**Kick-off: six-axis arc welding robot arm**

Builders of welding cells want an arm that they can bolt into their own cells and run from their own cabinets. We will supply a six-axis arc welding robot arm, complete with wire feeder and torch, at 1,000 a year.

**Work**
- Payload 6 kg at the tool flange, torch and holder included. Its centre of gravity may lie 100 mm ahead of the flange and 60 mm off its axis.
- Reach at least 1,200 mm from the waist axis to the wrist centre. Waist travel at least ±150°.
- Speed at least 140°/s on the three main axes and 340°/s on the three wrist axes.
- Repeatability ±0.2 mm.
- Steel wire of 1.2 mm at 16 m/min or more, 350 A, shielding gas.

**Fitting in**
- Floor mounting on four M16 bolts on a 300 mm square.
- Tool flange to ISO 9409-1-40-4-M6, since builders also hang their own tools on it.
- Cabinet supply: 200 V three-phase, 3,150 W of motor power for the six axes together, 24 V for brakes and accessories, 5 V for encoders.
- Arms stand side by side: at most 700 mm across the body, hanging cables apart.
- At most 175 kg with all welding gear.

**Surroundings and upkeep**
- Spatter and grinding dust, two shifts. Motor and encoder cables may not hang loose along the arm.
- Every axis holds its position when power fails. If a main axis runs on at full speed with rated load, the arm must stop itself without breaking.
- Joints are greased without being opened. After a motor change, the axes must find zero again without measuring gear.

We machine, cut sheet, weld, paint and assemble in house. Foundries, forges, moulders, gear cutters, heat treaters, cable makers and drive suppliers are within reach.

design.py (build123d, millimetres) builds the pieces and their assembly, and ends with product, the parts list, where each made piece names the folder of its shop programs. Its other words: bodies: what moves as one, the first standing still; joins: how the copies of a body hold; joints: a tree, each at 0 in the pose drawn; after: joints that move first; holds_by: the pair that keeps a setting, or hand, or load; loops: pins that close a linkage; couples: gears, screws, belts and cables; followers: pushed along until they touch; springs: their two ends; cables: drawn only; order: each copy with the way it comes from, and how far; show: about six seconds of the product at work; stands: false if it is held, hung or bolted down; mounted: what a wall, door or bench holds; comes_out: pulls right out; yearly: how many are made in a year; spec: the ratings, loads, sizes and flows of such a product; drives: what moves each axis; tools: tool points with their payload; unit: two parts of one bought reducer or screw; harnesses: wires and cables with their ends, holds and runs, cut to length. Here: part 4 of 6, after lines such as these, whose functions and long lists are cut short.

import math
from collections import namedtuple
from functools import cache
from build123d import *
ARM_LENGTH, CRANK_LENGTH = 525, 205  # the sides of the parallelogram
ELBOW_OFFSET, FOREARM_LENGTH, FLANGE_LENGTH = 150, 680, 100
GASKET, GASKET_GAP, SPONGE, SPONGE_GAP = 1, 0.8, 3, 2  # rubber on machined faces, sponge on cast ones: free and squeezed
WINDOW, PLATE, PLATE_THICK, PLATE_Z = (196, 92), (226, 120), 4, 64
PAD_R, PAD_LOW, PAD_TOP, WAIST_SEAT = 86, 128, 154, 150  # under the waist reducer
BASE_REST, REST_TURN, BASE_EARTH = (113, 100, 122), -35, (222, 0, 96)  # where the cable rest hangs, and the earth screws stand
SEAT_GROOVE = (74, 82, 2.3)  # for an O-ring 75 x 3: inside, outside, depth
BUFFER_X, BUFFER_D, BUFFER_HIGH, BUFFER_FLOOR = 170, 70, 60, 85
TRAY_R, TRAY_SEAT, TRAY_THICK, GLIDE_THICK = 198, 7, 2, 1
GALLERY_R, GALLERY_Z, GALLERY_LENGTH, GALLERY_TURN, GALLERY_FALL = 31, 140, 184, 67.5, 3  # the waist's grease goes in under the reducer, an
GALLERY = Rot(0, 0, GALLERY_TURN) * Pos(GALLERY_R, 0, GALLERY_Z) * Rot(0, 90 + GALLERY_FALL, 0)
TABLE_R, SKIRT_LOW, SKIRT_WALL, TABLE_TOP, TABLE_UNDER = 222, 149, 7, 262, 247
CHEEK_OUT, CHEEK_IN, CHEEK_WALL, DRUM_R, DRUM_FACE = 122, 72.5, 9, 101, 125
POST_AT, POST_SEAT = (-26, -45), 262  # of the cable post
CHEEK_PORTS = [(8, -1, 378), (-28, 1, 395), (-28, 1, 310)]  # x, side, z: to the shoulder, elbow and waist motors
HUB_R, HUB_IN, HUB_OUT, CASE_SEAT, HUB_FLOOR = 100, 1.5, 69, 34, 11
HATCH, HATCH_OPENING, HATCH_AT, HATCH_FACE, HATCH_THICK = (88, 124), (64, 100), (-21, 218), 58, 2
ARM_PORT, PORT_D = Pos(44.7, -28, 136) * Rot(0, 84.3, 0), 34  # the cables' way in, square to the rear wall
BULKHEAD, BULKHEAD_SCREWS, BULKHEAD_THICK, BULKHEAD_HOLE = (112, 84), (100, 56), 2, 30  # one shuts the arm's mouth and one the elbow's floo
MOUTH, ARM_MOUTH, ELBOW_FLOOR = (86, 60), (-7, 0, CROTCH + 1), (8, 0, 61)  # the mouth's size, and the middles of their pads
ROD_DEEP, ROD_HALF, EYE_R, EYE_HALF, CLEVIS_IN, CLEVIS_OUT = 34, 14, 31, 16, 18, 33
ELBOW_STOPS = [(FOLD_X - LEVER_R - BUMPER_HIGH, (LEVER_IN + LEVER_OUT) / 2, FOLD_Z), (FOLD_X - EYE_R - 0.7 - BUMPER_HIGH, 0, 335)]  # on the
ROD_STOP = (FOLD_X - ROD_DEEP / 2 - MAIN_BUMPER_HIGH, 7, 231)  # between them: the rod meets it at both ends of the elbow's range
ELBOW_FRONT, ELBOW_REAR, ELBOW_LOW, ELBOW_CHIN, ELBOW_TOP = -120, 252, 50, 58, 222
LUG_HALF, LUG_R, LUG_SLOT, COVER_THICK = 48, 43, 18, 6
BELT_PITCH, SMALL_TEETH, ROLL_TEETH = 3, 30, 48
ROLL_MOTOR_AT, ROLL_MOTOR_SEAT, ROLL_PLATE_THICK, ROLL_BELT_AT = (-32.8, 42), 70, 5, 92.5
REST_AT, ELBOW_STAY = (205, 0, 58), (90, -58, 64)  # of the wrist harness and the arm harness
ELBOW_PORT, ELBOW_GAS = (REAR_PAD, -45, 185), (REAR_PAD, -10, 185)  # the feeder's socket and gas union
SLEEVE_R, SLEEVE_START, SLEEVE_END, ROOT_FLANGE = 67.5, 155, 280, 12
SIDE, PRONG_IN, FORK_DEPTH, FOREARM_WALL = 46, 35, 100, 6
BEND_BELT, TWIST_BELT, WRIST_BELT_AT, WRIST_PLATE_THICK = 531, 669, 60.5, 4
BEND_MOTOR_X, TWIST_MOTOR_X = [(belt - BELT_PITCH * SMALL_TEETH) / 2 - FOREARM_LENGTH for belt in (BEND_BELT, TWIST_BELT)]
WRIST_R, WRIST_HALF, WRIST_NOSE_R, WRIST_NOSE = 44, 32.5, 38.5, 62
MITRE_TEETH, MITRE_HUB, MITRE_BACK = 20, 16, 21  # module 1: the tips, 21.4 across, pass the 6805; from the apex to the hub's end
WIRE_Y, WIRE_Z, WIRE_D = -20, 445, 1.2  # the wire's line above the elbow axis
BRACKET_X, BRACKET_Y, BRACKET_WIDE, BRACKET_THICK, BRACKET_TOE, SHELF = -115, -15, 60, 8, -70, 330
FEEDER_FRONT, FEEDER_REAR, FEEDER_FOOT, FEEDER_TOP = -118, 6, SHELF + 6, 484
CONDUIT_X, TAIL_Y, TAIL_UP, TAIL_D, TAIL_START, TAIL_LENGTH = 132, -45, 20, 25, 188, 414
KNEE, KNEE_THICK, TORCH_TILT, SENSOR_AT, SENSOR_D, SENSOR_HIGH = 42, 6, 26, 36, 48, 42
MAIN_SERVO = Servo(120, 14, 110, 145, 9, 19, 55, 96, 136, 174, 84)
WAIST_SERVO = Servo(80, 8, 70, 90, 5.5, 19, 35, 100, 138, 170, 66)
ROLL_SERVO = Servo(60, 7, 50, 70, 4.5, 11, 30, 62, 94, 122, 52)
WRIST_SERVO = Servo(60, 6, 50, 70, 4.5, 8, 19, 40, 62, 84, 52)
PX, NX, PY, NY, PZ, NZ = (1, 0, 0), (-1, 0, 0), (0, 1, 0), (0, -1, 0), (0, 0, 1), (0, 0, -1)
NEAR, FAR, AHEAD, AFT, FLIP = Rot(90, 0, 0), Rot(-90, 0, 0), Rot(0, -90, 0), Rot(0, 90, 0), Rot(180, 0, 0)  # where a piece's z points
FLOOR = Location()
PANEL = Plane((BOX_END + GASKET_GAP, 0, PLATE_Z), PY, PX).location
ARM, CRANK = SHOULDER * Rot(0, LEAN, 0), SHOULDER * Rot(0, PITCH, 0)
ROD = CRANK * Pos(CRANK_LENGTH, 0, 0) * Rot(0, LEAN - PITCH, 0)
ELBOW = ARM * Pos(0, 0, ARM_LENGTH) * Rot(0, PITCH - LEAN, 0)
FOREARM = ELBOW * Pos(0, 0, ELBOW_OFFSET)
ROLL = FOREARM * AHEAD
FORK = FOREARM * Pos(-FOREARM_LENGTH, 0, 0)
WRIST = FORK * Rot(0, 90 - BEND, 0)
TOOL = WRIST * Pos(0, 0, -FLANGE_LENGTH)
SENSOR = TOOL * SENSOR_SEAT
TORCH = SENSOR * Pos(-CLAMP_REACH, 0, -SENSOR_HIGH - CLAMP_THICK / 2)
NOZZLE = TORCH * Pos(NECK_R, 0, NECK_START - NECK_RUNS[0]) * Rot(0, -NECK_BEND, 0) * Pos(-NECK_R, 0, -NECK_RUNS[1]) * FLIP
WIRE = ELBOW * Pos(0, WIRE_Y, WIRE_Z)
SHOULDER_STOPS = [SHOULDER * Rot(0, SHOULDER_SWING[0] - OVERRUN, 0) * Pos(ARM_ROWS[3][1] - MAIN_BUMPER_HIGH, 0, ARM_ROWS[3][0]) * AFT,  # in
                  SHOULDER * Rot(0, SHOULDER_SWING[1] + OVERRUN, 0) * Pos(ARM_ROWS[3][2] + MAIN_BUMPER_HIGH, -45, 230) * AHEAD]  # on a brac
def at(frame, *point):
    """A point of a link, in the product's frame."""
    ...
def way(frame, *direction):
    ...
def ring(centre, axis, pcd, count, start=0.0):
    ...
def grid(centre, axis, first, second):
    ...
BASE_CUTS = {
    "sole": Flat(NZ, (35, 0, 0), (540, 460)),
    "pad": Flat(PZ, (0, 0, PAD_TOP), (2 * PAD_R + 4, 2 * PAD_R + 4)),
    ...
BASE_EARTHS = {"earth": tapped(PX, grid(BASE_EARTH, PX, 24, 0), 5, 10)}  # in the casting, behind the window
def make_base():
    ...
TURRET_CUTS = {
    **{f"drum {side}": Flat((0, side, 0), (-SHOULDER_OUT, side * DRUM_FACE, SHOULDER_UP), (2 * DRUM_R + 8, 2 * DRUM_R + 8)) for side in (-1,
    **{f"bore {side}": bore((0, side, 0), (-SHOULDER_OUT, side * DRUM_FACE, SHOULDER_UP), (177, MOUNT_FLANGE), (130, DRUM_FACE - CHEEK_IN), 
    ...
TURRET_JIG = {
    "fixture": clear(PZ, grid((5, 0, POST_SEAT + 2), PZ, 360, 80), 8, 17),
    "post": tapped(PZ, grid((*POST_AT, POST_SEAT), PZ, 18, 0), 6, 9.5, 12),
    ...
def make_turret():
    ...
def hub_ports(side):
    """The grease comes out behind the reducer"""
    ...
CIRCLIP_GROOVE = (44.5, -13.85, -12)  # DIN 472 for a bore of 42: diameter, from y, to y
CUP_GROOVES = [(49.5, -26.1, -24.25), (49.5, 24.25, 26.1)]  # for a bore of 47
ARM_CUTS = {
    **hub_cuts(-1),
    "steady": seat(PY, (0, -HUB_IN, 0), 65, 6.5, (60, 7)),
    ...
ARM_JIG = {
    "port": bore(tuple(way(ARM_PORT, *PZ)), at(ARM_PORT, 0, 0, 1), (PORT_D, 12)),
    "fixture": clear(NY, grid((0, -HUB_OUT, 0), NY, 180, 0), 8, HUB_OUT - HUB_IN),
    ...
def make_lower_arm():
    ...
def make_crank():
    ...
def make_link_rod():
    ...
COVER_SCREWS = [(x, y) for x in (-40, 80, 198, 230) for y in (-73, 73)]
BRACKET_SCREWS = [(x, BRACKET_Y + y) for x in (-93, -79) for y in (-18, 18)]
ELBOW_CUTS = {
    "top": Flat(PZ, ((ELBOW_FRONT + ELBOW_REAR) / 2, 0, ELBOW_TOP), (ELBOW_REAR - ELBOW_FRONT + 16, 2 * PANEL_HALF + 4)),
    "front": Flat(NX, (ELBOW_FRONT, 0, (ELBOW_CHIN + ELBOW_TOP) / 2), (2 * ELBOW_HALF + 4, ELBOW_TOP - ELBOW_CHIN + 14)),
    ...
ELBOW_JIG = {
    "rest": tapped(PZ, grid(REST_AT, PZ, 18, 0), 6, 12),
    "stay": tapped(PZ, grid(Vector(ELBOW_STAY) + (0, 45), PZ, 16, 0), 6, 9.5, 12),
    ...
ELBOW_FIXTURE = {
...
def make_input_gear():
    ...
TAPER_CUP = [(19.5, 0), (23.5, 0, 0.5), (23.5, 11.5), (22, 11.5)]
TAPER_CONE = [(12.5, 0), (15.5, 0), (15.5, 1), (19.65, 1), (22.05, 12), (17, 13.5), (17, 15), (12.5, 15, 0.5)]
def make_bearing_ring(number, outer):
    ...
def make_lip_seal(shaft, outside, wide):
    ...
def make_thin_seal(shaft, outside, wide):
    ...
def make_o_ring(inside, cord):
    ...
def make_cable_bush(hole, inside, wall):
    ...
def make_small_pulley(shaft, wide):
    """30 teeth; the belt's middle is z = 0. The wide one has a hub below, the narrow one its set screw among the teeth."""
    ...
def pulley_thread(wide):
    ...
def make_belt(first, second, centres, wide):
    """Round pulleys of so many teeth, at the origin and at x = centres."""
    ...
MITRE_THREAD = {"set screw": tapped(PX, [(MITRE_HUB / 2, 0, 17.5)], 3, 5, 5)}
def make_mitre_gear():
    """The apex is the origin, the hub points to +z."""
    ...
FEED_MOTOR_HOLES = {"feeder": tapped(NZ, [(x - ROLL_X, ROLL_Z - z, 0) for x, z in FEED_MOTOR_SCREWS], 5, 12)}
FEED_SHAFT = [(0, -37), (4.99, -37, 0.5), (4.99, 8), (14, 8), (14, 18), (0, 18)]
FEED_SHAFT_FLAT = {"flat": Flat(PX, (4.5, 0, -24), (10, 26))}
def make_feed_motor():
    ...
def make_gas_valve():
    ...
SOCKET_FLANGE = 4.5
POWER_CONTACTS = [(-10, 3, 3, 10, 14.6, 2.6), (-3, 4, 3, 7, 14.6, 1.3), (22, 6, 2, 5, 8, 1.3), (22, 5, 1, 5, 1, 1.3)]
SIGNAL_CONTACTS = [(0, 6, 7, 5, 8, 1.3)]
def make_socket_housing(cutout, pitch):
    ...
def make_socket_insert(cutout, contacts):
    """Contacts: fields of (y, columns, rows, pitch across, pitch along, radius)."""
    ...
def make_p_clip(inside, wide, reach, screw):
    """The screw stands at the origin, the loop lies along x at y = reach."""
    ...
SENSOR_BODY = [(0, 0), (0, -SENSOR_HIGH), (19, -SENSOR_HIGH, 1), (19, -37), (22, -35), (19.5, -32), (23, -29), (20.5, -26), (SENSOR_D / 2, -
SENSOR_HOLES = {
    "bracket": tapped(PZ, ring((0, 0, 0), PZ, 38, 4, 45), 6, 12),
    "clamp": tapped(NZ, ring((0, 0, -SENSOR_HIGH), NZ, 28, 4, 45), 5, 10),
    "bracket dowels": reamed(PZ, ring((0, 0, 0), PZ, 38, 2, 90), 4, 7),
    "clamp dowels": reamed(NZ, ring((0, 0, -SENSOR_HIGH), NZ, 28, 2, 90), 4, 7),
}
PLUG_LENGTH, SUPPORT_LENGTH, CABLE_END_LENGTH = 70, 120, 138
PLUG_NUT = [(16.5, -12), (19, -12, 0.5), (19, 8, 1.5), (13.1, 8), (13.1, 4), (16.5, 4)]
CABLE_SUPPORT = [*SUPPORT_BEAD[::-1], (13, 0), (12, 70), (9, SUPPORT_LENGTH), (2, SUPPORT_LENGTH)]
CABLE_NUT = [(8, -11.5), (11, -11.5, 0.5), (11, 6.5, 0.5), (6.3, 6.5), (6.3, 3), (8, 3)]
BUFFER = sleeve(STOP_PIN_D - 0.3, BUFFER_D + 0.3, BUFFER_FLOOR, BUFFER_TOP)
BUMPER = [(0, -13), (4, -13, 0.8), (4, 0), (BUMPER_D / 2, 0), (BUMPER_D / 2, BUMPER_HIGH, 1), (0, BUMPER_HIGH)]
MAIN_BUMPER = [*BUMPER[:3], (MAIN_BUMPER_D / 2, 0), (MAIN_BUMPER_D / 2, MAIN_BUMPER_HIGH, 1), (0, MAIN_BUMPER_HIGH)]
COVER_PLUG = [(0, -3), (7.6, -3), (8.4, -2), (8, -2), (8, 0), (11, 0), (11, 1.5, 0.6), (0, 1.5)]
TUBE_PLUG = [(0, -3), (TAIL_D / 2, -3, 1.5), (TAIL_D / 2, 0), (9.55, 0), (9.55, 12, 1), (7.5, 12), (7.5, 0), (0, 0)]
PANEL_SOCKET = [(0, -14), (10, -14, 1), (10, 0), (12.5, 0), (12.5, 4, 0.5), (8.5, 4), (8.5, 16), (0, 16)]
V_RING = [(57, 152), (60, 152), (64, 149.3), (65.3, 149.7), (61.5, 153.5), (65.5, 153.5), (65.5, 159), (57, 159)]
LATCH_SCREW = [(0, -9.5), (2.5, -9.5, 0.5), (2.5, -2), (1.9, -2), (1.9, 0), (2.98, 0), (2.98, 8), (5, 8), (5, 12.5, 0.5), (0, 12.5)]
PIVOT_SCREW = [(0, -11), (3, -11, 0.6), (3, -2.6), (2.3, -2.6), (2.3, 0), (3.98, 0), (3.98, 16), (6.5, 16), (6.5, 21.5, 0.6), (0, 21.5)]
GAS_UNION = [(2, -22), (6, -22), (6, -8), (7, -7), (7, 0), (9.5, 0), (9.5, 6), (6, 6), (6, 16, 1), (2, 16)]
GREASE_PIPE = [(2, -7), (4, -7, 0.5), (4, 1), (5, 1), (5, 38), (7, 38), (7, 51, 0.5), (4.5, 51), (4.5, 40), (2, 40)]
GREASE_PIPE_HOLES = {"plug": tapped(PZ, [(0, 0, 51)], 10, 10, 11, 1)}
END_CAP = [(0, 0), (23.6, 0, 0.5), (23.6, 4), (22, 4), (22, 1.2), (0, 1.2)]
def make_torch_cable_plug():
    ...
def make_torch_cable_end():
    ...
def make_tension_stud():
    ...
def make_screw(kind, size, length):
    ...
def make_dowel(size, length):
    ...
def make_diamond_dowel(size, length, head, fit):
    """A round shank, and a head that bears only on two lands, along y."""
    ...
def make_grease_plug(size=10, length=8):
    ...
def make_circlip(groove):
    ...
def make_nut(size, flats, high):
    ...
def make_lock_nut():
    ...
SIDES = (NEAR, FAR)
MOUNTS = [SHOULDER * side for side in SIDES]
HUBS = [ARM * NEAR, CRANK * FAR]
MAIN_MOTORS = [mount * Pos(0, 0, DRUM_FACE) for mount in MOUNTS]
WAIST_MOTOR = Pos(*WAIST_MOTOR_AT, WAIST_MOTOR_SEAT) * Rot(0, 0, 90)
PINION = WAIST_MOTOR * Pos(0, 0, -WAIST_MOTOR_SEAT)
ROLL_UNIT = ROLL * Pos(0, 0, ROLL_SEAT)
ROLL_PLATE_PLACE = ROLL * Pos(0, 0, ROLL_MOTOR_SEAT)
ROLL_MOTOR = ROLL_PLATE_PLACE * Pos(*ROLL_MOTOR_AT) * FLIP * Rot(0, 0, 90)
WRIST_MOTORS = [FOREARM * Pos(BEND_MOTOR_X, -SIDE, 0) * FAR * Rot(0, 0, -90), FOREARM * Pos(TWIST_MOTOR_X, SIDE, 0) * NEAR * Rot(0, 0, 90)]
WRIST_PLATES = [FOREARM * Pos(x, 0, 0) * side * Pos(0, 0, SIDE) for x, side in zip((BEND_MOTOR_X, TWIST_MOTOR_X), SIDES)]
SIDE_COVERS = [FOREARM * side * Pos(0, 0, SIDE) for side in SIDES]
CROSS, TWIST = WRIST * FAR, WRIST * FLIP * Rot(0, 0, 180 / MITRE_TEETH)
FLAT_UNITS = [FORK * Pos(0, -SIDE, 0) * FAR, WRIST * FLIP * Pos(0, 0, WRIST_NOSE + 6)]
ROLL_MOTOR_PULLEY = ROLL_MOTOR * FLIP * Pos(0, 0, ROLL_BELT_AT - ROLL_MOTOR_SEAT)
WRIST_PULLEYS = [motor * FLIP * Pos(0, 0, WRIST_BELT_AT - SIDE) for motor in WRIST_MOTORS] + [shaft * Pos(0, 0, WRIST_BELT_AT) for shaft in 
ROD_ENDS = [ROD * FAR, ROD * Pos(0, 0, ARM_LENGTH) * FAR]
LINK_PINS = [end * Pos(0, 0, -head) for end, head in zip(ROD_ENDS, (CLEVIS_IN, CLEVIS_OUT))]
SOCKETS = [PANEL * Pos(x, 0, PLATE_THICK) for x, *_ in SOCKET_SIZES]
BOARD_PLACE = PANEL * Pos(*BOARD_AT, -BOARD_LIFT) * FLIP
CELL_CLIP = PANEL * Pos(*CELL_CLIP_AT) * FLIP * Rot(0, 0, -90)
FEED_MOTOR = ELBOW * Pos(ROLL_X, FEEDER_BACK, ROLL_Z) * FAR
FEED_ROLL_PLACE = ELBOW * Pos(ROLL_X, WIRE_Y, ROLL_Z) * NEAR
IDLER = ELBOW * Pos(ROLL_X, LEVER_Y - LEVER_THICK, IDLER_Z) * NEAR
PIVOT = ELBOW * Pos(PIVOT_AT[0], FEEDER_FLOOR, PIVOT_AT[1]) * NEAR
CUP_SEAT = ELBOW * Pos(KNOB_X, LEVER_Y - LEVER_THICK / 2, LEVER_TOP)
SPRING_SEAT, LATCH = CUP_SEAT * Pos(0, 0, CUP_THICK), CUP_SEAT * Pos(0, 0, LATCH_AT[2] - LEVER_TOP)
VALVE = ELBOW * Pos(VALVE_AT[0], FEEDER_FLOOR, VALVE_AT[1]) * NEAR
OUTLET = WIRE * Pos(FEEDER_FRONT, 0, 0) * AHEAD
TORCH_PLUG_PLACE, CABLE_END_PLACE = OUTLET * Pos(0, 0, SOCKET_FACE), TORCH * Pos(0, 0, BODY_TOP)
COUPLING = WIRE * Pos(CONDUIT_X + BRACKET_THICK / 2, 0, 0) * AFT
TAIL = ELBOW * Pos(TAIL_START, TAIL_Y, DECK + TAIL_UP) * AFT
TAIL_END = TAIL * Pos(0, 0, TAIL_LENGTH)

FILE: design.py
SADDLES = [ELBOW * Plane((x - SADDLE_THICK / 2, TAIL_Y, DECK), PY, PX).location for x, _ in SADDLE_SPOTS]
BUSHES = [Pos(x, side * CHEEK_OUT, z) * SIDES[side > 0] for x, side, z in CHEEK_PORTS] + [FOREARM * Pos(ROOT_PORT) * AHEAD * Pos(0, 0, ROOT_WALL)]
RESTS = [ELBOW * Pos(REST_AT), Pos(BASE_REST) * Rot(0, 0, REST_TURN) * Rot(0, 180, 0)]
STAYS = [frame * Rot(0, 0, 90) for frame in (Pos(0, 0, COLLAR_TOP), ELBOW * Pos(ELBOW_STAY))]
TUBE_GUARDS = [Pos(0, 0, WAIST_TUBE[0][1]) * FLIP, Pos(0, 0, WAIST_TUBE[-1][1])]
BUMPERS, MAIN_BUMPERS = [ARM * Pos(spot) * AFT for spot in ELBOW_STOPS], SHOULDER_STOPS + [ARM * Pos(ROD_STOP) * AFT]
ELBOW_PINS = [ARM * Pos(0, 0, ARM_LENGTH) * side for side in SIDES]
BULKHEAD_PADS = [ARM * Pos(ARM_MOUTH) * Rot(0, 0, 180), ELBOW * Pos(ELBOW_FLOOR)]
BULKHEAD_BUSHES = [pad * Pos(-ELBOW_FLOOR[0], 0, SPONGE_GAP + BULKHEAD_THICK) for pad in BULKHEAD_PADS]
ARM_COVER, ELBOW_COVER = ARM * Pos(HATCH_AT[0], -HATCH_FACE - GASKET_GAP, HATCH_AT[1]) * NEAR, ELBOW * Pos(0, 0, DECK - COVER_THICK)
UNDER_COVER = Pos(0, 0, -(GASKET + GASKET_GAP) / 2)
FEEDER_SOCKET, GAS_UNIONS = ELBOW * Pos(ELBOW_PORT) * AFT, [PANEL * Pos(*GAS_AT, PLATE_THICK), ELBOW * Pos(ELBOW_GAS) * AFT]
LEAD_CLIPS = [ARM * Pos(ARM_JIG["fittings"].points[2]) * FAR * Rot(0, 0, 160), TAIL_END * Pos(BOOM_CLIP_AT) * FAR * Rot(0, 0, -35)]


def over(frames, holes, lift=0.0):
    """The places of what stands in these holes, so far above their mouths."""
    return [frame * Plane(tuple(point), z_dir=holes.axis).offset(lift).location for frame in (frames if isinstance(frames, list) else [frames]) for point in holes.points]


def aimed(place, partner):
    """A place turned about its z, so that its x points at another on the same level."""
    return Plane(place.position, partner.position - place.position, place.z_axis.direction).location


GREASE_PIPES = over(MOUNTS, MOUNT_PORT["grease inlet"])
GREASE_PLUGS = (over(FLOOR, TURRET_JIG["grease"]) + over(ARM, hub_ports(-1)["grease outlet"], -1.5) + over(CRANK, hub_ports(1)["grease outlet"], -1.5) + over(GREASE_PIPES, GREASE_PIPE_HOLES["plug"])
                + [place for port in WRIST_PORTS.values() for place in over(WRIST, port, -1)] + over(ELBOW_PINS, ELBOW_PIN_CUTS["grease"]))
NOSE_PINS = over(ELBOW, ELBOW_CUTS["dowels"], -10)
SENSOR_PINS = [over(SENSOR, SENSOR_HOLES[f"{name} dowels"], -7) for name in ("bracket", "clamp")]

MOUNT_PINS = [[place * FLIP for place in over(mount, MOTOR_MOUNT_CUTS["dowels"], -10.2)] for mount in MOUNTS]
DOWELS = {  # size, length, places
    "Nose": (6, 16, NOSE_PINS[:1]),
    "Flange": (6, 12, over(TOOL, TOOL_FLANGE_CUTS["dowel"], -6.5)),
    "Torch": (4, 12, [first for first, _ in SENSOR_PINS] + over(TORCH, CLAMP_CUTS["key pin"], -7)),
    "Drum": (8, 80, over(FLOOR, CABLE_DRUM_CUTS["pin"], -82)),
}
# A round dowel or a spigot centres the piece, and these only clock it: each is pressed in with its lands square to the line to its partner.
DIAMOND_DOWELS = {  # size, length, head, the shank's fit, places
    "Mount dowel": (10, 28, 11, "r6", [aimed(*pins[::turn]) for pins in MOUNT_PINS for turn in (1, -1)]),
    "Nose diamond dowel": (6, 16, 6.5, "r6", [aimed(*NOSE_PINS[::-1])]),
    "Root dowel": (6, 16, 6.5, "r6", [aimed(pin, ROLL * Pos(0, 0, SLEEVE_END - 10)) for pin in over(ROLL, SLEEVE_CUTS["dowel"], -10)]),
    "Torch diamond dowel": (4, 12, 5.5, "m6", [aimed(*pins[::-1]) for pins in SENSOR_PINS]),
}
EARTHS = {"base": over(FLOOR, BASE_EARTHS["earth"]), "turret": over(FLOOR, TURRET_JIG["earth"]), "elbow": over(ELBOW, ELBOW_JIG["earth"]), "forearm": over(FOREARM, FOREARM_CUTS["earth"])}
FEEDER_GRIP = FEEDER_FOOT - SHELF + BRACKET_THICK
CAP, BUTTON, SET = "Cap screw", "Button screw", "Set screw"
SCREWS = {  # all set with medium thread locker; what they hold: kind, size, length, body, places
    "waist carrier": (CAP, 10, 35, "base", over(FLOOR, BASE_CUTS["carrier"])),
    "waist tube": (CAP, 4, 12, "base", over(FLOOR, WAIST_TUBE_CUTS["screws"])),
    "base rest": (CAP, 6, 12, "base", over(FLOOR, BASE_CUTS["rest"], CABLE_REST.thick)),
    "base cover": (BUTTON, 5, 10, "base", over(FLOOR, BASE_CUTS["cover"], GLIDE_THICK + TRAY_THICK)),
    "connector plate": (CAP, 5, 12, "base", over(PANEL, CONNECTOR_PLATE_CUTS["screws"])),
    "sockets": (CAP, 4, 8, "base", over(PANEL, CONNECTOR_PLATE_TAPS["sockets"], SOCKET_FLANGE)),
    "board": (CAP, 3, 10, "base", [BOARD_PLACE * Pos(point) for point in grid((0, 0, 1.6), PZ, *BOARD_SCREWS)]),
    "cell clip": (BUTTON, 4, 6, "base", [CELL_CLIP * Pos(0, 0, 2)]),
    **{f"{body} earth": (BUTTON, 5, 10, body, [place * Pos(0, 0, 2) for place in places]) for body, places in EARTHS.items()},
    "waist wheel": (CAP, 5, 14, "waist input", over(FLOOR, WAIST_WHEEL_CUTS["screws"])),
    "waist case": (CAP, 10, 45, "turret", over(FLOOR, WAIST_CASE_HOLES["turret"])),
    "pinion": (SET, 5, 6, "waist rotor", over(PINION, WAIST_PINION_CUTS["set screw"], -1)),
    "waist motor": (CAP, 5, 16, "turret", over(FLOOR, TURRET_CUTS["motor"], WAIST_SERVO.flange)),
    "post": (CAP, 6, 14, "turret", over(FLOOR, TURRET_JIG["post"], CABLE_POST.thick)),
    "stay": (CAP, 6, 25, "turret", over(FLOOR, TURRET_JIG["stay"], COLLAR_THICK + CABLE_STAY.thick)),
    **{f"collar {k}": (CAP, 5, 12, "turret", over(Pos(0, 0, POST_SEAT), holes)) for k, holes in enumerate(TUBE_COLLAR_CUTS.values(), 1)},
    **{f"{hub} case": (CAP, 6, 35, hub, over(place, MAIN_CASE_HOLES["hub"])) for hub, place in zip(("lower arm", "crank"), HUBS)},
    **{f"drum {k}": (CAP, 8, 25, "turret", over(place, MOTOR_MOUNT_CUTS["drum"], -9)) for k, place in enumerate(MOUNTS, 1)},
    **{f"carrier {k}": (CAP, 10, 50, "turret", over(place, MOTOR_MOUNT_CUTS["carrier"], BOLT_RING[2])) for k, place in enumerate(MOUNTS, 1)},
    **{f"main motor {k}": (CAP, 8, 25, "turret", over(place, MOTOR_MOUNT_CUTS["motor"], MAIN_SERVO.flange)) for k, place in enumerate(MOUNTS, 1)},
    **{f"input gear {k}": (CAP, 6, 60, rotor, [MOUNTS[k - 1] * Pos(0, 0, MAIN_INPUT[0][1]) * FLIP]) for k, rotor in enumerate(("shoulder rotor", "elbow rotor"), 1)},
    **{f"elbow pin {k}": (CAP, 6, 16, "lower arm", over(place, ELBOW_PIN_CUTS["screws"], -7)) for k, place in enumerate(ELBOW_PINS, 1)},
    "rest": (CAP, 6, 12, "elbow", over(ELBOW, ELBOW_JIG["rest"], CABLE_REST.thick)),
    "elbow stay": (CAP, 6, 12, "elbow", over(ELBOW, ELBOW_JIG["stay"], CABLE_STAY.thick)),
    "roll unit": (CAP, 4, 16, "elbow", over(ROLL_UNIT, ROLL_CASE_HOLES["nose"])),
    "roll pulley": (CAP, 3, 16, "roll input", over(ROLL, ROLL_PULLEY_CUTS["screws"])),
    "roll motor": (CAP, 4, 12, "elbow", [ROLL_MOTOR * Pos(point) for point in ring((0, 0, ROLL_SERVO.flange), PZ, ROLL_SERVO.pcd, 4, 45)]),
    "roll motor pulley": (SET, 4, 5, "roll rotor", over(ROLL_MOTOR_PULLEY, pulley_thread(9)["set screw"])),
    "roll plate": (CAP, 5, 60, "elbow", over(ROLL, NOSE_CUTS["posts"], -ELBOW_FRONT - ROLL_MOTOR_SEAT)),
    "nose": (CAP, 8, 25, "elbow", over(ROLL, NOSE_CUTS["screws"], -6)),
    "sleeve": (CAP, 4, 20, "forearm", over(ROLL_UNIT, ROLL_OUTPUT_HOLES["sleeve"], 12)),
    "forearm": (CAP, 6, 25, "forearm", over(ROLL, SLEEVE_CUTS["forearm"], ROOT_FLANGE)),
    **{f"wrist motor {k}": (CAP, 4, 10, "forearm", [motor * Pos(point) for point in ring((0, 0, WRIST_SERVO.flange), PZ, WRIST_SERVO.pcd, 4, 45)]) for k, motor in enumerate(WRIST_MOTORS, 1)},
    **{f"wrist plate {k}": (CAP, 4, 10, "forearm", over(FOREARM, FOREARM_CUTS[f"plate {side}"], WRIST_PLATE_THICK)) for k, side in enumerate((-1, 1), 1)},
    **{f"pulley {k}": (SET, 3, 8, body, over(WRIST_PULLEYS[k - 1], pulley_thread(6)["set screw"], -2.5)) for k, body in enumerate(("bend rotor", "twist rotor", "bend input", "cross shaft"), 1)},
    **{f"side cover {k}": (CAP, 4, 20, "forearm", over(place, SIDE_COVER_CUTS["screws"], -10)) for k, place in enumerate(SIDE_COVERS, 1)},
    "bend unit": (CAP, 3, 12, "forearm", over(FOREARM, FOREARM_CUTS["reducer"], 5)),
    "cartridge": (CAP, 4, 12, "forearm", over(FOREARM, FOREARM_CUTS["cartridge"], 5)),
    "wrist body": (CAP, 4, 12, "wrist", over(CROSS * Pos(0, 0, -SIDE), BEND_OUTPUT_HOLES["wrist"], 6)),
    "twist unit": (CAP, 3, 12, "wrist", over(WRIST, WRIST_CUTS["reducer"], 6)),
    **{f"mitre {k}": (SET, 3, 4, body, over(place, MITRE_THREAD["set screw"], -0.5)) for k, (body, place) in enumerate((("cross shaft", CROSS), ("twist input", TWIST)), 1)},
    "twist shaft": (SET, 3, 5, "twist input", over(TWIST, TWIST_SHAFT_CUTS["set screw"], -0.5)),
    "tool flange": (CAP, 3, 12, "tool", over(TOOL, TOOL_FLANGE_CUTS["output"], -5)),
    "arm cover": (BUTTON, 4, 10, "lower arm", over(ARM, ARM_CUTS["hatch"], GASKET_GAP + HATCH_THICK)),
    "arm bulkhead": (CAP, 4, 12, "lower arm", over(ARM, ARM_JIG["bulkhead"], SPONGE_GAP + BULKHEAD_THICK)),
    "elbow bulkhead": (CAP, 4, 12, "elbow", over(ELBOW, ELBOW_JIG["bulkhead"], SPONGE_GAP + BULKHEAD_THICK)),
    "arm blanks": (SET, 6, 8, "lower arm", [place for k, place in enumerate(over(ARM, ARM_JIG["fittings"])) if k != 2]),  # they shut the spare threads
    "elbow blanks": (SET, 8, 8, "elbow", over(ELBOW, ELBOW_FIXTURE["fittings"])),
    **{f"lead clip {k}": (CAP, 6, 12, body, [LEAD_CLIPS[k - 1] * Pos(0, 0, 2)]) for k, body in enumerate(("lower arm", "elbow"), 1)},
    "elbow cover": (CAP, 6, 16, "elbow", [ELBOW * Pos(*spot, DECK) for spot in COVER_SCREWS if spot not in SADDLE_SPOTS]),
    "saddles outside": (CAP, 6, 40, "elbow", [ELBOW * Pos(*spot, DECK + SADDLE_EAR) for spot in SADDLE_SPOTS]),
    "saddles inside": (CAP, 6, 30, "elbow", over(ELBOW_COVER, ELBOW_COVER_TAPS["saddles"], SADDLE_EAR)),
    "boom end": (SET, 5, 6, "elbow", over(TAIL_END, BOOM_END_CUTS["set screw"], -0.5)),
    "feeder bracket": (CAP, 6, 16, "elbow", [ELBOW * Pos(*spot, ELBOW_TOP + BRACKET_THICK) for spot in BRACKET_SCREWS]),
    "feeder": (CAP, 6, 35, "elbow", over(ELBOW, FEEDER_CUTS["screws"], FEEDER_GRIP + BUSH_FLANGE + 1.6)),
    "conduit arm": (CAP, 6, 14, "elbow", over(ELBOW * Pos(0, WIRE_Y, 0), CONDUIT_ARM.cuts["screws"])),
    "conduit": (SET, 3, 8, "elbow", over(COUPLING, CONDUIT_COUPLING_CUTS["grip"], 0.5)),
    "feed motor": (CAP, 5, 20, "elbow", over(FEED_MOTOR, FEED_MOTOR_HOLES["feeder"], FEEDER_WALL)),
    "feed roll": (SET, 5, 6, "feed roll", over(FEED_ROLL_PLACE, ROLL_HUB_CUTS["set screw"], -0.5)),
    "valve": (CAP, 4, 10, "elbow", [VALVE * Pos(point) for point in grid((0, 0, 2), PZ, 0, 52)]),
    "torch socket": (CAP, 5, 30, "elbow", over(ELBOW, FEEDER_JIG["pinch"])),
    "inlet guide": (SET, 5, 10, "elbow", over(ELBOW, FEEDER_JIG["set screw"], -1.03)),
    "guide tube": (SET, 5, 10, "elbow", over(OUTLET, TORCH_SOCKET_JIG["guide tube"], -5.5)),
    "welding lead": (CAP, 8, 16, "elbow", over(OUTLET, TORCH_SOCKET_JIG["lug"], 5)),
    "torch bracket": (CAP, 6, 16, "tool", over(TOOL, TORCH_BRACKET.cuts["flange"])),
    "sensor": (CAP, 6, 16, "tool", over(SENSOR, SENSOR_HOLES["bracket"], KNEE_THICK)),
    "clamp": (CAP, 5, 20, "tool", over(TORCH, CLAMP_CUTS["sensor"], -6)),
    "clamp cap": (CAP, 5, 25, "tool", over(TORCH, CLAMP_CAP_JIG["screws"])),
}


def screws(*sizes):
    return [place * make_screw(*sizes) for *own, _, places in SCREWS.values() if tuple(own) == sizes for place in places]


def screw_names(key):
    *sizes, _, places = SCREWS[key]
    before = sum(len(row[4]) for row in list(SCREWS.values())[:list(SCREWS).index(key)] if list(row[:3]) == sizes)
    return ["{} M{}x{}-{}".format(*sizes, before + k + 1) for k in range(len(places))]


def each(places, piece):
    return [place * piece for place in places]


def dowels(name):
    *sizes, places = DOWELS[name]
    return each(places, make_dowel(*sizes))


def diamond_dowels(name):
    *sizes, places = DIAMOND_DOWELS[name]
    return each(places, make_diamond_dowel(*sizes))


if __name__ == "__main__":
    assembly = Compound(children=[
        FLOOR * make_base(),  # Base-1
        Pos(0, 0, TRAY_SEAT - GLIDE_THICK - TRAY_THICK) * make_base_cover(),  # Base cover-1
        Pos(0, 0, TRAY_SEAT - GLIDE_THICK) * make_glide_sheet(),  # Glide sheet-1
        PANEL * UNDER_COVER * make_connector_gasket(),  # Connector gasket-1
        PANEL * make_connector_plate(),  # Connector plate-1
        SOCKETS[0] * make_socket_housing(*SOCKET_SIZES[0][1:]),  # Power housing-1
        SOCKETS[0] * make_socket_insert(SOCKET_SIZES[0][1], POWER_CONTACTS),  # Power insert-1
        SOCKETS[1] * make_socket_housing(*SOCKET_SIZES[1][1:]),  # Socket housing-1
        SOCKETS[1] * make_socket_insert(SOCKET_SIZES[1][1], SIGNAL_CONTACTS),  # Socket insert-1
        *each(GAS_UNIONS, make_round_unit(GAS_UNION)),  # Gas union
        *each([place * Pos(0, 0, 1) for places in EARTHS.values() for place in places], make_round_unit(sleeve(5.3, 10, 0, 1))),  # Earth washer
        BOARD_PLACE * make_battery_board(),  # Battery board-1
        *each(over(PANEL, CONNECTOR_PLATE_TAPS["board"], -PLATE_THICK - BOARD_LIFT), make_round_unit(sleeve(3.2, 6, 0, BOARD_LIFT))),  # Board standoff
        CELL_CLIP * make_p_clip(14.3, 10, 14, 4),  # Cell clip-1
        CELL_CLIP * Pos(0, 14, 8.65) * AFT * make_round_unit(sleeve(0, 14.5, -25, 25.5)),  # Backup cell-1
        Pos(BUFFER_X, 0, 0) * make_round_unit(BUFFER),  # Waist buffer-1
        Pos(BUFFER_X, 0, 0) * make_stop_pin(),  # Stop pin-1
        Pos(0, 0, WAIST_SEAT - SEAT_GROOVE[2] / 2) * make_o_ring(*WAIST_O_RING),  # Waist O-ring-1
        FLOOR * make_waist_tube(),  # Waist tube-1
        *each(TUBE_GUARDS, make_tube_guard()),  # Tube guard
        FLOOR * make_cable_tube(),  # Cable tube-1
        Pos(0, 0, POST_SEAT) * make_tube_collar(),  # Tube collar-1
        FLOOR * make_cable_drum(),  # Cable drum-1
        *dowels("Drum"),  # Drum dowel
        Pos(0, 0, sum(TUBE_GROOVE[1:]) / 2) * make_o_ring(47, 2),  # Tube O-ring-1
        Pos(0, 0, 209) * make_o_ring(177, 3),  # Turret O-ring-1
        *each([hub * Pos(0, 0, 28) for hub in HUBS], make_o_ring(128, 3)),  # Hub O-ring
        FLOOR * make_round_unit(WAIST_CARRIER, WAIST_CARRIER_HOLES),  # Waist reducer carrier-1
        FLOOR * make_round_unit(WAIST_CASE, WAIST_CASE_HOLES),  # Waist reducer case-1
        FLOOR * make_round_unit(WAIST_INPUT, WAIST_INPUT_HOLES),  # Waist reducer input-1
        FLOOR * make_waist_wheel(),  # Waist wheel-1
        PINION * make_waist_pinion(),  # Waist pinion-1
        FLOOR * make_turret(),  # Turret-1
        Pos(0, 0, TABLE_UNDER + 5) * FLIP * make_lip_seal(49.6, 72, 8),  # Waist seal-1
        WAIST_MOTOR * make_servo_stator(WAIST_SERVO),  # Waist motor stator-1
        WAIST_MOTOR * make_servo_rotor(WAIST_SERVO),  # Waist motor rotor-1
        WAIST_MOTOR * make_servo_brake(WAIST_SERVO),  # Waist motor brake-1
        WAIST_MOTOR * make_servo_encoder(WAIST_SERVO),  # Waist motor encoder-1
        Pos(*POST_AT, POST_SEAT) * make_cable_post(),  # Cable post-1
        *each(STAYS, make_cable_stay()),  # Cable stay
        *each(BUMPERS, make_round_unit(BUMPER)),  # Stop buffer
        *each(MAIN_BUMPERS, make_round_unit(MAIN_BUMPER)),  # Main buffer
        *each(MOUNTS, make_motor_mount()),  # Motor mount
        *diamond_dowels("Mount dowel"),  # Mount dowel
        *each([mount * Pos(0, 0, MOUNT_FLOOR) for mount in MOUNTS], make_bolt_ring()),  # Bolt ring
        *each([mount * Pos(0, 0, MOUNT_FLOOR) * FLIP for mount in MOUNTS] + [ELBOW * side * Pos(0, 0, CONE_BACK + 0.5) for side in SIDES], make_lip_seal(29.7, 47, 7)),  # Lip seal
        *each([mount * Pos(0, 0, sum(MOUNT_GROOVE[1:]) / 2) for mount in MOUNTS], make_o_ring(54, 2.5)),  # Mount O-ring
        *each(MOUNTS, make_round_unit(MAIN_CARRIER, MAIN_CARRIER_HOLES)),  # Main reducer carrier
        *each(HUBS, make_round_unit(MAIN_CASE, MAIN_CASE_HOLES)),  # Main reducer case
        *each(MOUNTS, make_input_gear()),  # Main reducer input gear
        *each(MAIN_MOTORS, make_servo_stator(MAIN_SERVO)),  # Main motor stator
        *each(MAIN_MOTORS, make_servo_rotor(MAIN_SERVO)),  # Main motor rotor
        *each(MAIN_MOTORS, make_servo_brake(MAIN_SERVO)),  # Main motor brake
        *each(MAIN_MOTORS, make_servo_encoder(MAIN_SERVO)),  # Main motor encoder
        *each([motor * key_place(MAIN_SERVO) for motor in MAIN_MOTORS] + [WAIST_MOTOR * key_place(WAIST_SERVO)], make_shaft_key()),  # Shaft key
        *each(BUSHES[:3], make_cable_bush(22, 9, 10)),  # Motor lead bush
        BUSHES[3] * make_cable_bush(22, 13.5, 10),  # Cable bush-1
        *each(GREASE_PIPES, make_round_unit(GREASE_PIPE, GREASE_PIPE_HOLES)),  # Grease pipe
        *each(GREASE_PLUGS, make_grease_plug()),  # Grease plug
        GALLERY * Pos(0, 0, GALLERY_LENGTH - 1) * make_grease_plug(12, 10),  # Waist inlet plug-1
        ARM * make_lower_arm(),  # Lower arm-1
        ARM_COVER * make_arm_cover(),  # Arm cover-1
        ARM_COVER * UNDER_COVER * make_arm_gasket(),  # Arm gasket-1
        *each([pad * Pos(0, 0, SPONGE_GAP) for pad in BULKHEAD_PADS], make_bulkhead()),  # Bulkhead
        *each([pad * Pos(0, 0, (SPONGE_GAP - SPONGE) / 2) for pad in BULKHEAD_PADS], make_bulkhead_gasket()),  # Bulkhead gasket

        *each(BULKHEAD_BUSHES, make_cable_bush(BULKHEAD_HOLE, 20, BULKHEAD_THICK)),  # Bulkhead bush
        ARM * ARM_PORT * make_cable_bush(PORT_D, 19, 8),  # Harness bush-1
        CRANK * make_crank(),  # Crank-1
        HUBS[1] * make_steady_pin(),  # Steady pin-1
        HUBS[0] * Pos(0, 0, HUB_IN - 0.5) * make_bearing_ring("6810", outer=True),  # Bearing 6810 outer ring-1
        HUBS[0] * Pos(0, 0, HUB_IN - 0.5) * make_bearing_ring("6810", outer=False),  # Bearing 6810 inner ring-1
        ROD * make_link_rod(),  # Link rod-1
        *each(LINK_PINS, make_link_pin()),  # Link pin
        *each([end * Pos(0, 0, z) for end in ROD_ENDS for z in (-CLEVIS_IN, 12)], make_link_spacer()),  # Link spacer
        *each([end * Pos(0, 0, z) for end in ROD_ENDS for z in (0, -12)], make_bearing_ring("6004", outer=True)),  # Bearing 6004 outer ring
        *each([end * Pos(0, 0, z) for end in ROD_ENDS for z in (0, -12)], make_bearing_ring("6004", outer=False)),  # Bearing 6004 inner ring
        *each([end * Pos(0, 0, -13.75) for end in ROD_ENDS], make_circlip(CIRCLIP_GROOVE)),  # Circlip
        *each([pin * Pos(0, 0, 2 * CLEVIS_OUT) for pin in LINK_PINS], make_round_unit(sleeve(13, 35, 0, 5))),  # Link washer
        *each([pin * Pos(0, 0, 2 * CLEVIS_OUT + 5) for pin in LINK_PINS], make_lock_nut()),  # Lock nut
        ELBOW * make_elbow_housing(),  # Elbow housing-1
        *each(ELBOW_PINS, make_elbow_pin()),  # Elbow pin
        *each([ELBOW * side * Pos(0, 0, LUG_SLOT + 2) for side in SIDES], make_round_unit(END_CAP)),  # Bearing cap
        *each([ELBOW * side * Pos(0, 0, CUP_GROOVES[1][1]) for side in SIDES], make_circlip(CUP_GROOVES[1])),  # Cup circlip
        *each([ELBOW * side * Pos(0, 0, CONE_BACK - 15) for side in SIDES], make_round_unit(TAPER_CUP)),  # Taper bearing outer ring
        *each([ELBOW * side * Pos(0, 0, CONE_BACK - 15) for side in SIDES], make_round_unit(TAPER_CONE)),  # Taper bearing inner ring
        *each([pin * Pos(0, 0, CAP_SEAT - SHIM) for pin in ELBOW_PINS], make_preload_shim()),  # Preload shim
        ELBOW_COVER * make_elbow_cover(),  # Elbow cover-1
        ELBOW_COVER * UNDER_COVER * make_elbow_gasket(),  # Elbow gasket-1
        *each(RESTS, make_cable_rest()),  # Cable rest
        FEEDER_SOCKET * make_round_unit(PANEL_SOCKET),  # Feeder socket-1
        *dowels("Nose"),  # Nose dowel
        *diamond_dowels("Nose diamond dowel"),  # Nose diamond dowel
        *diamond_dowels("Root dowel"),  # Root dowel
        *dowels("Flange"),  # Flange dowel
        *dowels("Torch"),  # Torch dowel
        *diamond_dowels("Torch diamond dowel"),  # Torch diamond dowel
        ROLL * make_elbow_nose(),  # Elbow nose-1
        ROLL_UNIT * make_round_unit(ROLL_CASE, ROLL_CASE_HOLES),  # Roll reducer case-1
        ROLL_UNIT * make_round_unit(ROLL_OUTPUT, ROLL_OUTPUT_HOLES),  # Roll reducer output-1
        ROLL_UNIT * make_round_unit(ROLL_INPUT, ROLL_INPUT_HOLES),  # Roll reducer input-1
        ROLL * make_roll_pulley(),  # Roll pulley-1
        ROLL_MOTOR_PULLEY * make_small_pulley(ROLL_SERVO.shaft, 9),  # Roll motor pulley-1
        ROLL * Pos(0, 0, ROLL_BELT_AT) * Rot(0, 0, ROLL_BELT_ANGLE) * make_belt(ROLL_TEETH, SMALL_TEETH, math.hypot(*ROLL_MOTOR_AT), 9),  # Roll belt-1
        ROLL_PLATE_PLACE * make_roll_motor_plate(),  # Roll motor plate-1
        *each(over(ROLL, NOSE_CUTS["posts"]), make_round_unit(sleeve(5.3, 15, 0, -ELBOW_FRONT - ROLL_MOTOR_SEAT - ROLL_PLATE_THICK))),  # Motor spacer
        ROLL_MOTOR * make_servo_stator(ROLL_SERVO),  # Roll motor stator-1
        ROLL_MOTOR * make_servo_rotor(ROLL_SERVO),  # Roll motor rotor-1
        ROLL_MOTOR * make_servo_brake(ROLL_SERVO),  # Roll motor brake-1
        ROLL_MOTOR * make_servo_encoder(ROLL_SERVO),  # Roll motor encoder-1
        ROLL * make_forearm_sleeve(),  # Forearm sleeve-1
        ROLL * make_round_unit(V_RING),  # V-ring seal-1
        ROLL * make_roll_tube(),  # Roll tube-1
        FOREARM * make_forearm(),  # Forearm-1
        *each(SIDE_COVERS, make_forearm_cover()),  # Forearm cover
        *each([cover * Pos(0, 0, GASKET_GAP) * UNDER_COVER for cover in SIDE_COVERS], make_forearm_gasket()),  # Forearm gasket
        *each(over(SIDE_COVERS, SIDE_COVER_CUTS["plug"], -1.5), make_round_unit(COVER_PLUG)),  # Cover plug
        *each(WRIST_PLATES, make_wrist_motor_plate()),  # Wrist motor plate
        *each(WRIST_MOTORS, make_servo_stator(WRIST_SERVO)),  # Wrist motor stator
        *each(WRIST_MOTORS, make_servo_rotor(WRIST_SERVO)),  # Wrist motor rotor
        *each(WRIST_MOTORS, make_servo_brake(WRIST_SERVO)),  # Wrist motor brake
        *each(WRIST_MOTORS, make_servo_encoder(WRIST_SERVO)),  # Wrist motor encoder
        *each(WRIST_PULLEYS, make_small_pulley(WRIST_SERVO.shaft, 6)),  # Wrist pulley
        FORK * NEAR * Pos(0, 0, WRIST_BELT_AT) * make_belt(SMALL_TEETH, SMALL_TEETH, FOREARM_LENGTH + BEND_MOTOR_X, 6),  # Bend belt-1
        FORK * FAR * Pos(0, 0, WRIST_BELT_AT) * make_belt(SMALL_TEETH, SMALL_TEETH, FOREARM_LENGTH + TWIST_MOTOR_X, 6),  # Twist belt-1
        FLAT_UNITS[0] * make_round_unit(BEND_CASE, FLAT_CASE_HOLES),  # Bend reducer case-1
        CROSS * Pos(0, 0, -SIDE) * make_round_unit(BEND_OUTPUT, BEND_OUTPUT_HOLES),  # Bend reducer output-1
        FLAT_UNITS[0] * make_round_unit(BEND_INPUT, FLAT_INPUT_FLAT),  # Bend reducer input-1
        *each([FLAT_UNITS[0] * Pos(0, 0, z) for z in BEND_BEARINGS], make_bearing_ring("698", outer=True)),  # Input bearing outer ring
        *each([FLAT_UNITS[0] * Pos(0, 0, z) for z in BEND_BEARINGS], make_bearing_ring("698", outer=False)),  # Input bearing inner ring
        WRIST * make_wrist_body(),  # Wrist body-1
        FORK * FAR * make_wrist_cartridge(),  # Wrist cartridge-1
        CROSS * Pos(0, 0, WRIST_HALF - 11.5) * make_bearing_ring("6805", outer=True),  # Bearing 6805 outer ring-1
        CROSS * Pos(0, 0, WRIST_HALF - 11.5) * make_bearing_ring("6805", outer=False),  # Bearing 6805 inner ring-1
        *each([CROSS * Pos(0, 0, z) for z in (24.5, 44)], make_bearing_ring("6800", outer=True)),  # Bearing 6800 outer ring
        *each([CROSS * Pos(0, 0, z) for z in (24.5, 44)], make_bearing_ring("6800", outer=False)),  # Bearing 6800 inner ring
        CROSS * Pos(0, 0, WRIST_HALF) * FLIP * make_thin_seal(27.7, 37, 4),  # Wrist seal-1
        CROSS * Pos(0, 0, 33) * FLIP * make_thin_seal(9.7, 17, 3),  # Cross shaft seal-1
        CROSS * make_cross_shaft(),  # Cross shaft-1
        CROSS * make_round_unit(sleeve(8.2, 12, 49, WRIST_BELT_AT - 4.5)),  # Pulley spacer-1
        *each([CROSS, TWIST], make_mitre_gear()),  # Mitre gear
        TWIST * make_twist_shaft(),  # Twist shaft-1
        TWIST * make_twist_cartridge(),  # Twist cartridge-1
        TWIST * Pos(0, 0, sum(TWIST_GROOVE[1:]) / 2) * make_o_ring(24.5, 2),  # Cartridge O-ring-1
        TWIST * Pos(0, 0, MITRE_BACK) * make_round_unit(sleeve(8.1, 14, 0, 1)),  # Mitre shim-1
        *each([TWIST * Pos(0, 0, z) for z in TWIST_BEARINGS], make_bearing_ring("6900", outer=True)),  # Bearing 6900 outer ring
        *each([TWIST * Pos(0, 0, z) for z in TWIST_BEARINGS], make_bearing_ring("6900", outer=False)),  # Bearing 6900 inner ring
        FLAT_UNITS[1] * make_round_unit(TWIST_CASE, FLAT_CASE_HOLES),  # Twist reducer case-1
        FLAT_UNITS[1] * make_round_unit(FLAT_OUTPUT, TWIST_OUTPUT_HOLES),  # Twist reducer output-1
        TWIST * Pos(0, 0, WRIST_NOSE + 6) * make_round_unit(FLAT_INPUT, FLAT_INPUT_FLAT),  # Twist reducer input-1
        TOOL * make_tool_flange(),  # Tool flange-1
        TOOL * make_torch_bracket(),  # Torch bracket-1
        TOOL * make_flange_spigot(),  # Flange spigot-1
        SENSOR * make_round_unit(SENSOR_BODY, SENSOR_HOLES),  # Shock sensor-1
        TORCH * make_torch_clamp(),  # Torch clamp-1
        TORCH * make_clamp_cap(),  # Clamp cap-1
        TORCH * make_torch_body(),  # Torch body-1
        TORCH * make_torch_handle(),  # Torch handle-1
        TORCH * make_torch_neck(),  # Torch neck-1
        TORCH * make_neck_sleeve(),  # Neck sleeve-1
        TORCH * make_neck_liner(),  # Neck liner-1
        NOZZLE * make_tip_holder(),  # Tip holder-1
        NOZZLE * Pos(0, 0, TIP_SEAT) * make_contact_tip(),  # Contact tip-1
        NOZZLE * make_nozzle_insulator(),  # Nozzle insulator-1
        NOZZLE * make_gas_nozzle(),  # Gas nozzle-1
        CABLE_END_PLACE * make_torch_cable_end(),  # Torch cable end-1
        CABLE_END_PLACE * make_round_unit(CABLE_NUT),  # Torch cable nut-1
        TORCH_PLUG_PLACE * make_torch_cable_plug(),  # Torch cable plug-1
        TORCH_PLUG_PLACE * make_round_unit(PLUG_NUT),  # Torch plug nut-1
        TORCH_PLUG_PLACE * Pos(0, 0, PLUG_LENGTH) * make_round_unit(CABLE_SUPPORT),  # Torch cable support-1
        ELBOW * Pos(0, BRACKET_Y, 0) * make_feeder_bracket(),  # Feeder bracket-1
        ELBOW * Pos(0, 0, SHELF) * make_feeder_insulator(),  # Feeder insulator-1
        *each(over(ELBOW, FEEDER_CUTS["screws"], FEEDER_GRIP), make_insulating_bush()),  # Insulating bush
        *each(over(ELBOW, FEEDER_CUTS["screws"], FEEDER_GRIP + BUSH_FLANGE), make_round_unit(sleeve(6.4, 12, 0, 1.6))),  # Feeder washer
        ELBOW * make_feeder_body(),  # Feeder body-1
        FEED_MOTOR * make_feed_motor(),  # Feed motor-1
        FEED_MOTOR * make_round_unit(FEED_SHAFT, FEED_SHAFT_FLAT),  # Feed motor shaft-1
        FEED_ROLL_PLACE * make_roll_hub(),  # Roll hub-1
        FEED_ROLL_PLACE * make_roll_bush(),  # Roll bush-1
        FEED_ROLL_PLACE * make_feed_roll(),  # Feed roll-1
        ELBOW * Pos(0, LEVER_Y, 0) * NEAR * make_pressure_arm(),  # Pressure arm-1
        PIVOT * make_round_unit(PIVOT_SCREW),  # Pivot screw-1
        *each([PIVOT * Pos(0, 0, z) for z in (0, 1.8 + LEVER_THICK)], make_round_unit(sleeve(8.4, 16, 0, 1.6))),  # Pivot washer
        IDLER * make_round_unit(sleeve(8, 12, -12, 0)),  # Thread insert-1
        IDLER * make_idler_axle(),  # Idler axle-1
        IDLER * make_round_unit(sleeve(10.1, 16, 0, 0.5)),  # Idler shim-1
        IDLER * Pos(0, 0, 0.5) * make_bearing_ring("6200", outer=True),  # Bearing 6200 outer ring-1
        IDLER * Pos(0, 0, 0.5) * make_bearing_ring("6200", outer=False),  # Bearing 6200 inner ring-1
        ELBOW * Pos(LATCH_AT) * NEAR * make_round_unit(LATCH_SCREW),  # Latch screw-1
        LATCH * make_tension_stud(),  # Tension stud-1
        CUP_SEAT * make_spring_cup(),  # Spring cup-1
        SPRING_SEAT * make_pressure_spring(),  # Pressure spring-1
        SPRING_SEAT * Pos(0, 0, SPRING_FITTED) * make_tension_knob(),  # Tension knob-1
        WIRE * Pos(FEEDER_REAR - 0.9, 0, 0) * AFT * make_inlet_guide(),  # Inlet guide-1
        OUTLET * make_torch_socket(),  # Torch socket-1
        OUTLET * make_guide_tube(),  # Guide tube-1
        OUTLET * make_socket_sleeve(),  # Socket sleeve-1
        *each(over(OUTLET, TORCH_SOCKET_JIG["lug"], 3), make_round_unit(sleeve(8.4, 18, 0, 2))),  # Lug washer
        OUTLET * make_terminal_cap(),  # Terminal cap-1
        VALVE * make_gas_valve(),  # Gas valve-1
        ELBOW * Pos(0, WIRE_Y, 0) * make_conduit_arm(),  # Conduit arm-1
        COUPLING * make_conduit_coupling(),  # Conduit coupling-1
        COUPLING * Pos(0, 0, -BRACKET_THICK) * FLIP * make_nut(16, 24, 14.8),  # Coupling nut-1
        TAIL * make_cable_boom(),  # Cable boom-1
        TAIL * make_round_unit(TUBE_PLUG),  # Tube plug-1
        TAIL_END * make_boom_end(),  # Boom end-1
        *each(LEAD_CLIPS, make_p_clip(13.4, 15, 16, 6)),  # Lead clip
        *each(SADDLES, make_bar_saddle()),  # Bar saddle
        *screws(BUTTON, 4, 6),  # Button screw M4x6
        *screws(BUTTON, 4, 10),  # Button screw M4x10
        *screws(BUTTON, 5, 10),  # Button screw M5x10
        *screws(CAP, 3, 10),  # Cap screw M3x10
        *screws(CAP, 3, 12),  # Cap screw M3x12
        *screws(CAP, 3, 16),  # Cap screw M3x16
        *screws(CAP, 4, 8),  # Cap screw M4x8
        *screws(CAP, 4, 10),  # Cap screw M4x10
        *screws(CAP, 4, 12),  # Cap screw M4x12
        *screws(CAP, 4, 16),  # Cap screw M4x16
        *screws(CAP, 4, 20),  # Cap screw M4x20
        *screws(CAP, 5, 12),  # Cap screw M5x12
        *screws(CAP, 5, 14),  # Cap screw M5x14
        *screws(CAP, 5, 16),  # Cap screw M5x16
        *screws(CAP, 5, 20),  # Cap screw M5x20
        *screws(CAP, 5, 25),  # Cap screw M5x25
        *screws(CAP, 5, 30),  # Cap screw M5x30
        *screws(CAP, 5, 60),  # Cap screw M5x60
        *screws(CAP, 6, 12),  # Cap screw M6x12
        *screws(CAP, 6, 14),  # Cap screw M6x14
        *screws(CAP, 6, 16),  # Cap screw M6x16
        *screws(CAP, 6, 25),  # Cap screw M6x25
        *screws(CAP, 6, 30),  # Cap screw M6x30
        *screws(CAP, 6, 35),  # Cap screw M6x35
        *screws(CAP, 6, 40),  # Cap screw M6x40
        *screws(CAP, 6, 60),  # Cap screw M6x60
        *screws(CAP, 8, 16),  # Cap screw M8x16
        *screws(CAP, 8, 25),  # Cap screw M8x25
        *screws(CAP, 10, 35),  # Cap screw M10x35
        *screws(CAP, 10, 45),  # Cap screw M10x45
        *screws(CAP, 10, 50),  # Cap screw M10x50
        *screws(SET, 3, 4),  # Set screw M3x4
        *screws(SET, 3, 5),  # Set screw M3x5
        *screws(SET, 3, 8),  # Set screw M3x8
        *screws(SET, 4, 5),  # Set screw M4x5
        *screws(SET, 5, 6),  # Set screw M5x6
        *screws(SET, 5, 10),  # Set screw M5x10
        *screws(SET, 6, 8),  # Set screw M6x8
        *screws(SET, 8, 8),  # Set screw M8x8
    ])


# ================================================================ the product
BEIGE, DARK, ZINC, BLACKENED = "#b7b398 paint", "#34343c paint", "zinc steel", "blackened steel"
A356, AL6061, S235, C45, BRASS, LAMINATE = "aluminium A356", "aluminium 6061-T6", "mild steel S235", "steel C45", "brass C360", "phenolic laminate"  # the foundry delivers A356 as T6
WAIST_RATIO, MAIN_RATIO, ROLL_RATIO, BEND_RATIO, TWIST_RATIO = 32.5, 125, 50, 80, 50
WAIST_REDUCER = "cycloidal reducer, hollow unit 50, 32.5 to 1, 490 N m, with main bearing and seal"
MAIN_REDUCER = "cycloidal reducer, unit 42, 125 to 1 at the case, 412 N m, with main bearing, seal and input gear"
ROLL_REDUCER = "strain wave reducer, sealed hollow unit 25, 50 to 1, 39 N m, with crossed roller bearing"
BEND_REDUCER = "strain wave reducer, flat unit 17, 80 to 1, 15 N m, with crossed roller bearing, and input shaft on two sealed ball bearings"
TWIST_REDUCER = "strain wave reducer, flat unit 17, 50 to 1, 11 N m, with crossed roller bearing"
TORCH_CABLE_PLUG = "torch cable 350 A, 1.3 m overall, made up to the maker's drawing: flat-faced plug with pilot 12 x 13 and key pin 4, insulated union nut M33 x 2, gas tail and support"
TORCH_CABLE_END = "torch cable 350 A, torch fitting with insulated union nut and support"
POWER_SOCKET = "heavy-duty bulkhead connector 16B, modular: 3 x (3 pins 40 A, 4 pins 10 A), 17 pins 10 A, leading PE, 250 V"


def threads(*tables):
    return [{"male": False, "d": holes.tap, "pitch": holes.pitch, "from": list(Vector(point)), "to": list(Vector(point) - Vector(holes.axis) * holes.steps[0][1])}
            for table in tables for holes in table.values() if getattr(holes, "tap", 0) for point in holes.points]


def male(size, pitch, start, end):
    return [{"male": True, "d": size, "pitch": pitch, "from": [0, 0, start], "to": [0, 0, end]}]


def made(name, material, finish, cut_threads=()):
    return {name: {"folder": name.lower().replace(" ", "_"), "material": material, "finish": finish} | ({"threads": cut_threads} if cut_threads else {})}


def bought(name, unit, material, finish, grams, cut_threads=(), **more):
    return {name: {"bought": unit, "material": material, "finish": finish, "grams": grams} | ({"threads": cut_threads} if cut_threads else {}) | more}


def servo_pieces(name, rating, grams, shaft_threads=()):
    unit = f"AC servo motor 200 V {rating}, with 24 V spring brake and absolute encoder"
    return (bought(f"{name} motor stator", unit, "aluminium and electrical steel", DARK, round(0.58 * grams)) | bought(f"{name} motor rotor", unit, "steel", "bright steel", round(0.22 * grams), shaft_threads)
            | bought(f"{name} motor brake", unit, "steel", DARK, round(0.16 * grams)) | bought(f"{name} motor encoder", unit, "aluminium", "#26262a paint", round(0.04 * grams)))


def copies(name, *numbers):
    return [f"{name}-{number}" for number in numbers]


def firsts(*names):
    return [f"{name}-1" for name in names]


def motor_case(name, number=1):
    return [f"{name} motor {part}-{number}" for part in ("stator", "brake", "encoder")]


def motor(name, number=1):
    return motor_case(name, number) + [f"{name} motor rotor-{number}"]


def bearing(name, number):
    return [f"{name} {ring_name} ring-{number}" for ring_name in ("outer", "inner")]


def put(names, frame=None, axis=PZ, travel=60):
    """A step of the order: these copies come in along an axis of that frame."""
    return {"put": [names] if isinstance(names, str) else names} | ({"from": way(frame, *axis), "travel": travel} if frame is not None else {})


def put_by(name, frame, *moves):
    """A step whose way, from the copy's place outward, is these moves in that frame."""
    return {"put": [name], "path": [way(frame, *move) for move in moves]}


def screw_in(key, beyond=2):
    return put(screw_names(key), SCREWS[key][4][0], PZ, SCREWS[key][2] + beyond)


def group(name, *steps):
    return {"group": name, "steps": list(steps)}


def hinge(name, on, moves, frame, axis=PZ, span=None):
    return {"name": name, "type": "hinge", "on": on, "moves": moves, "at": at(frame, 0, 0, 0), "axis": way(frame, *axis)} | ({"range": list(span)} if span else {})


PIECES = {}
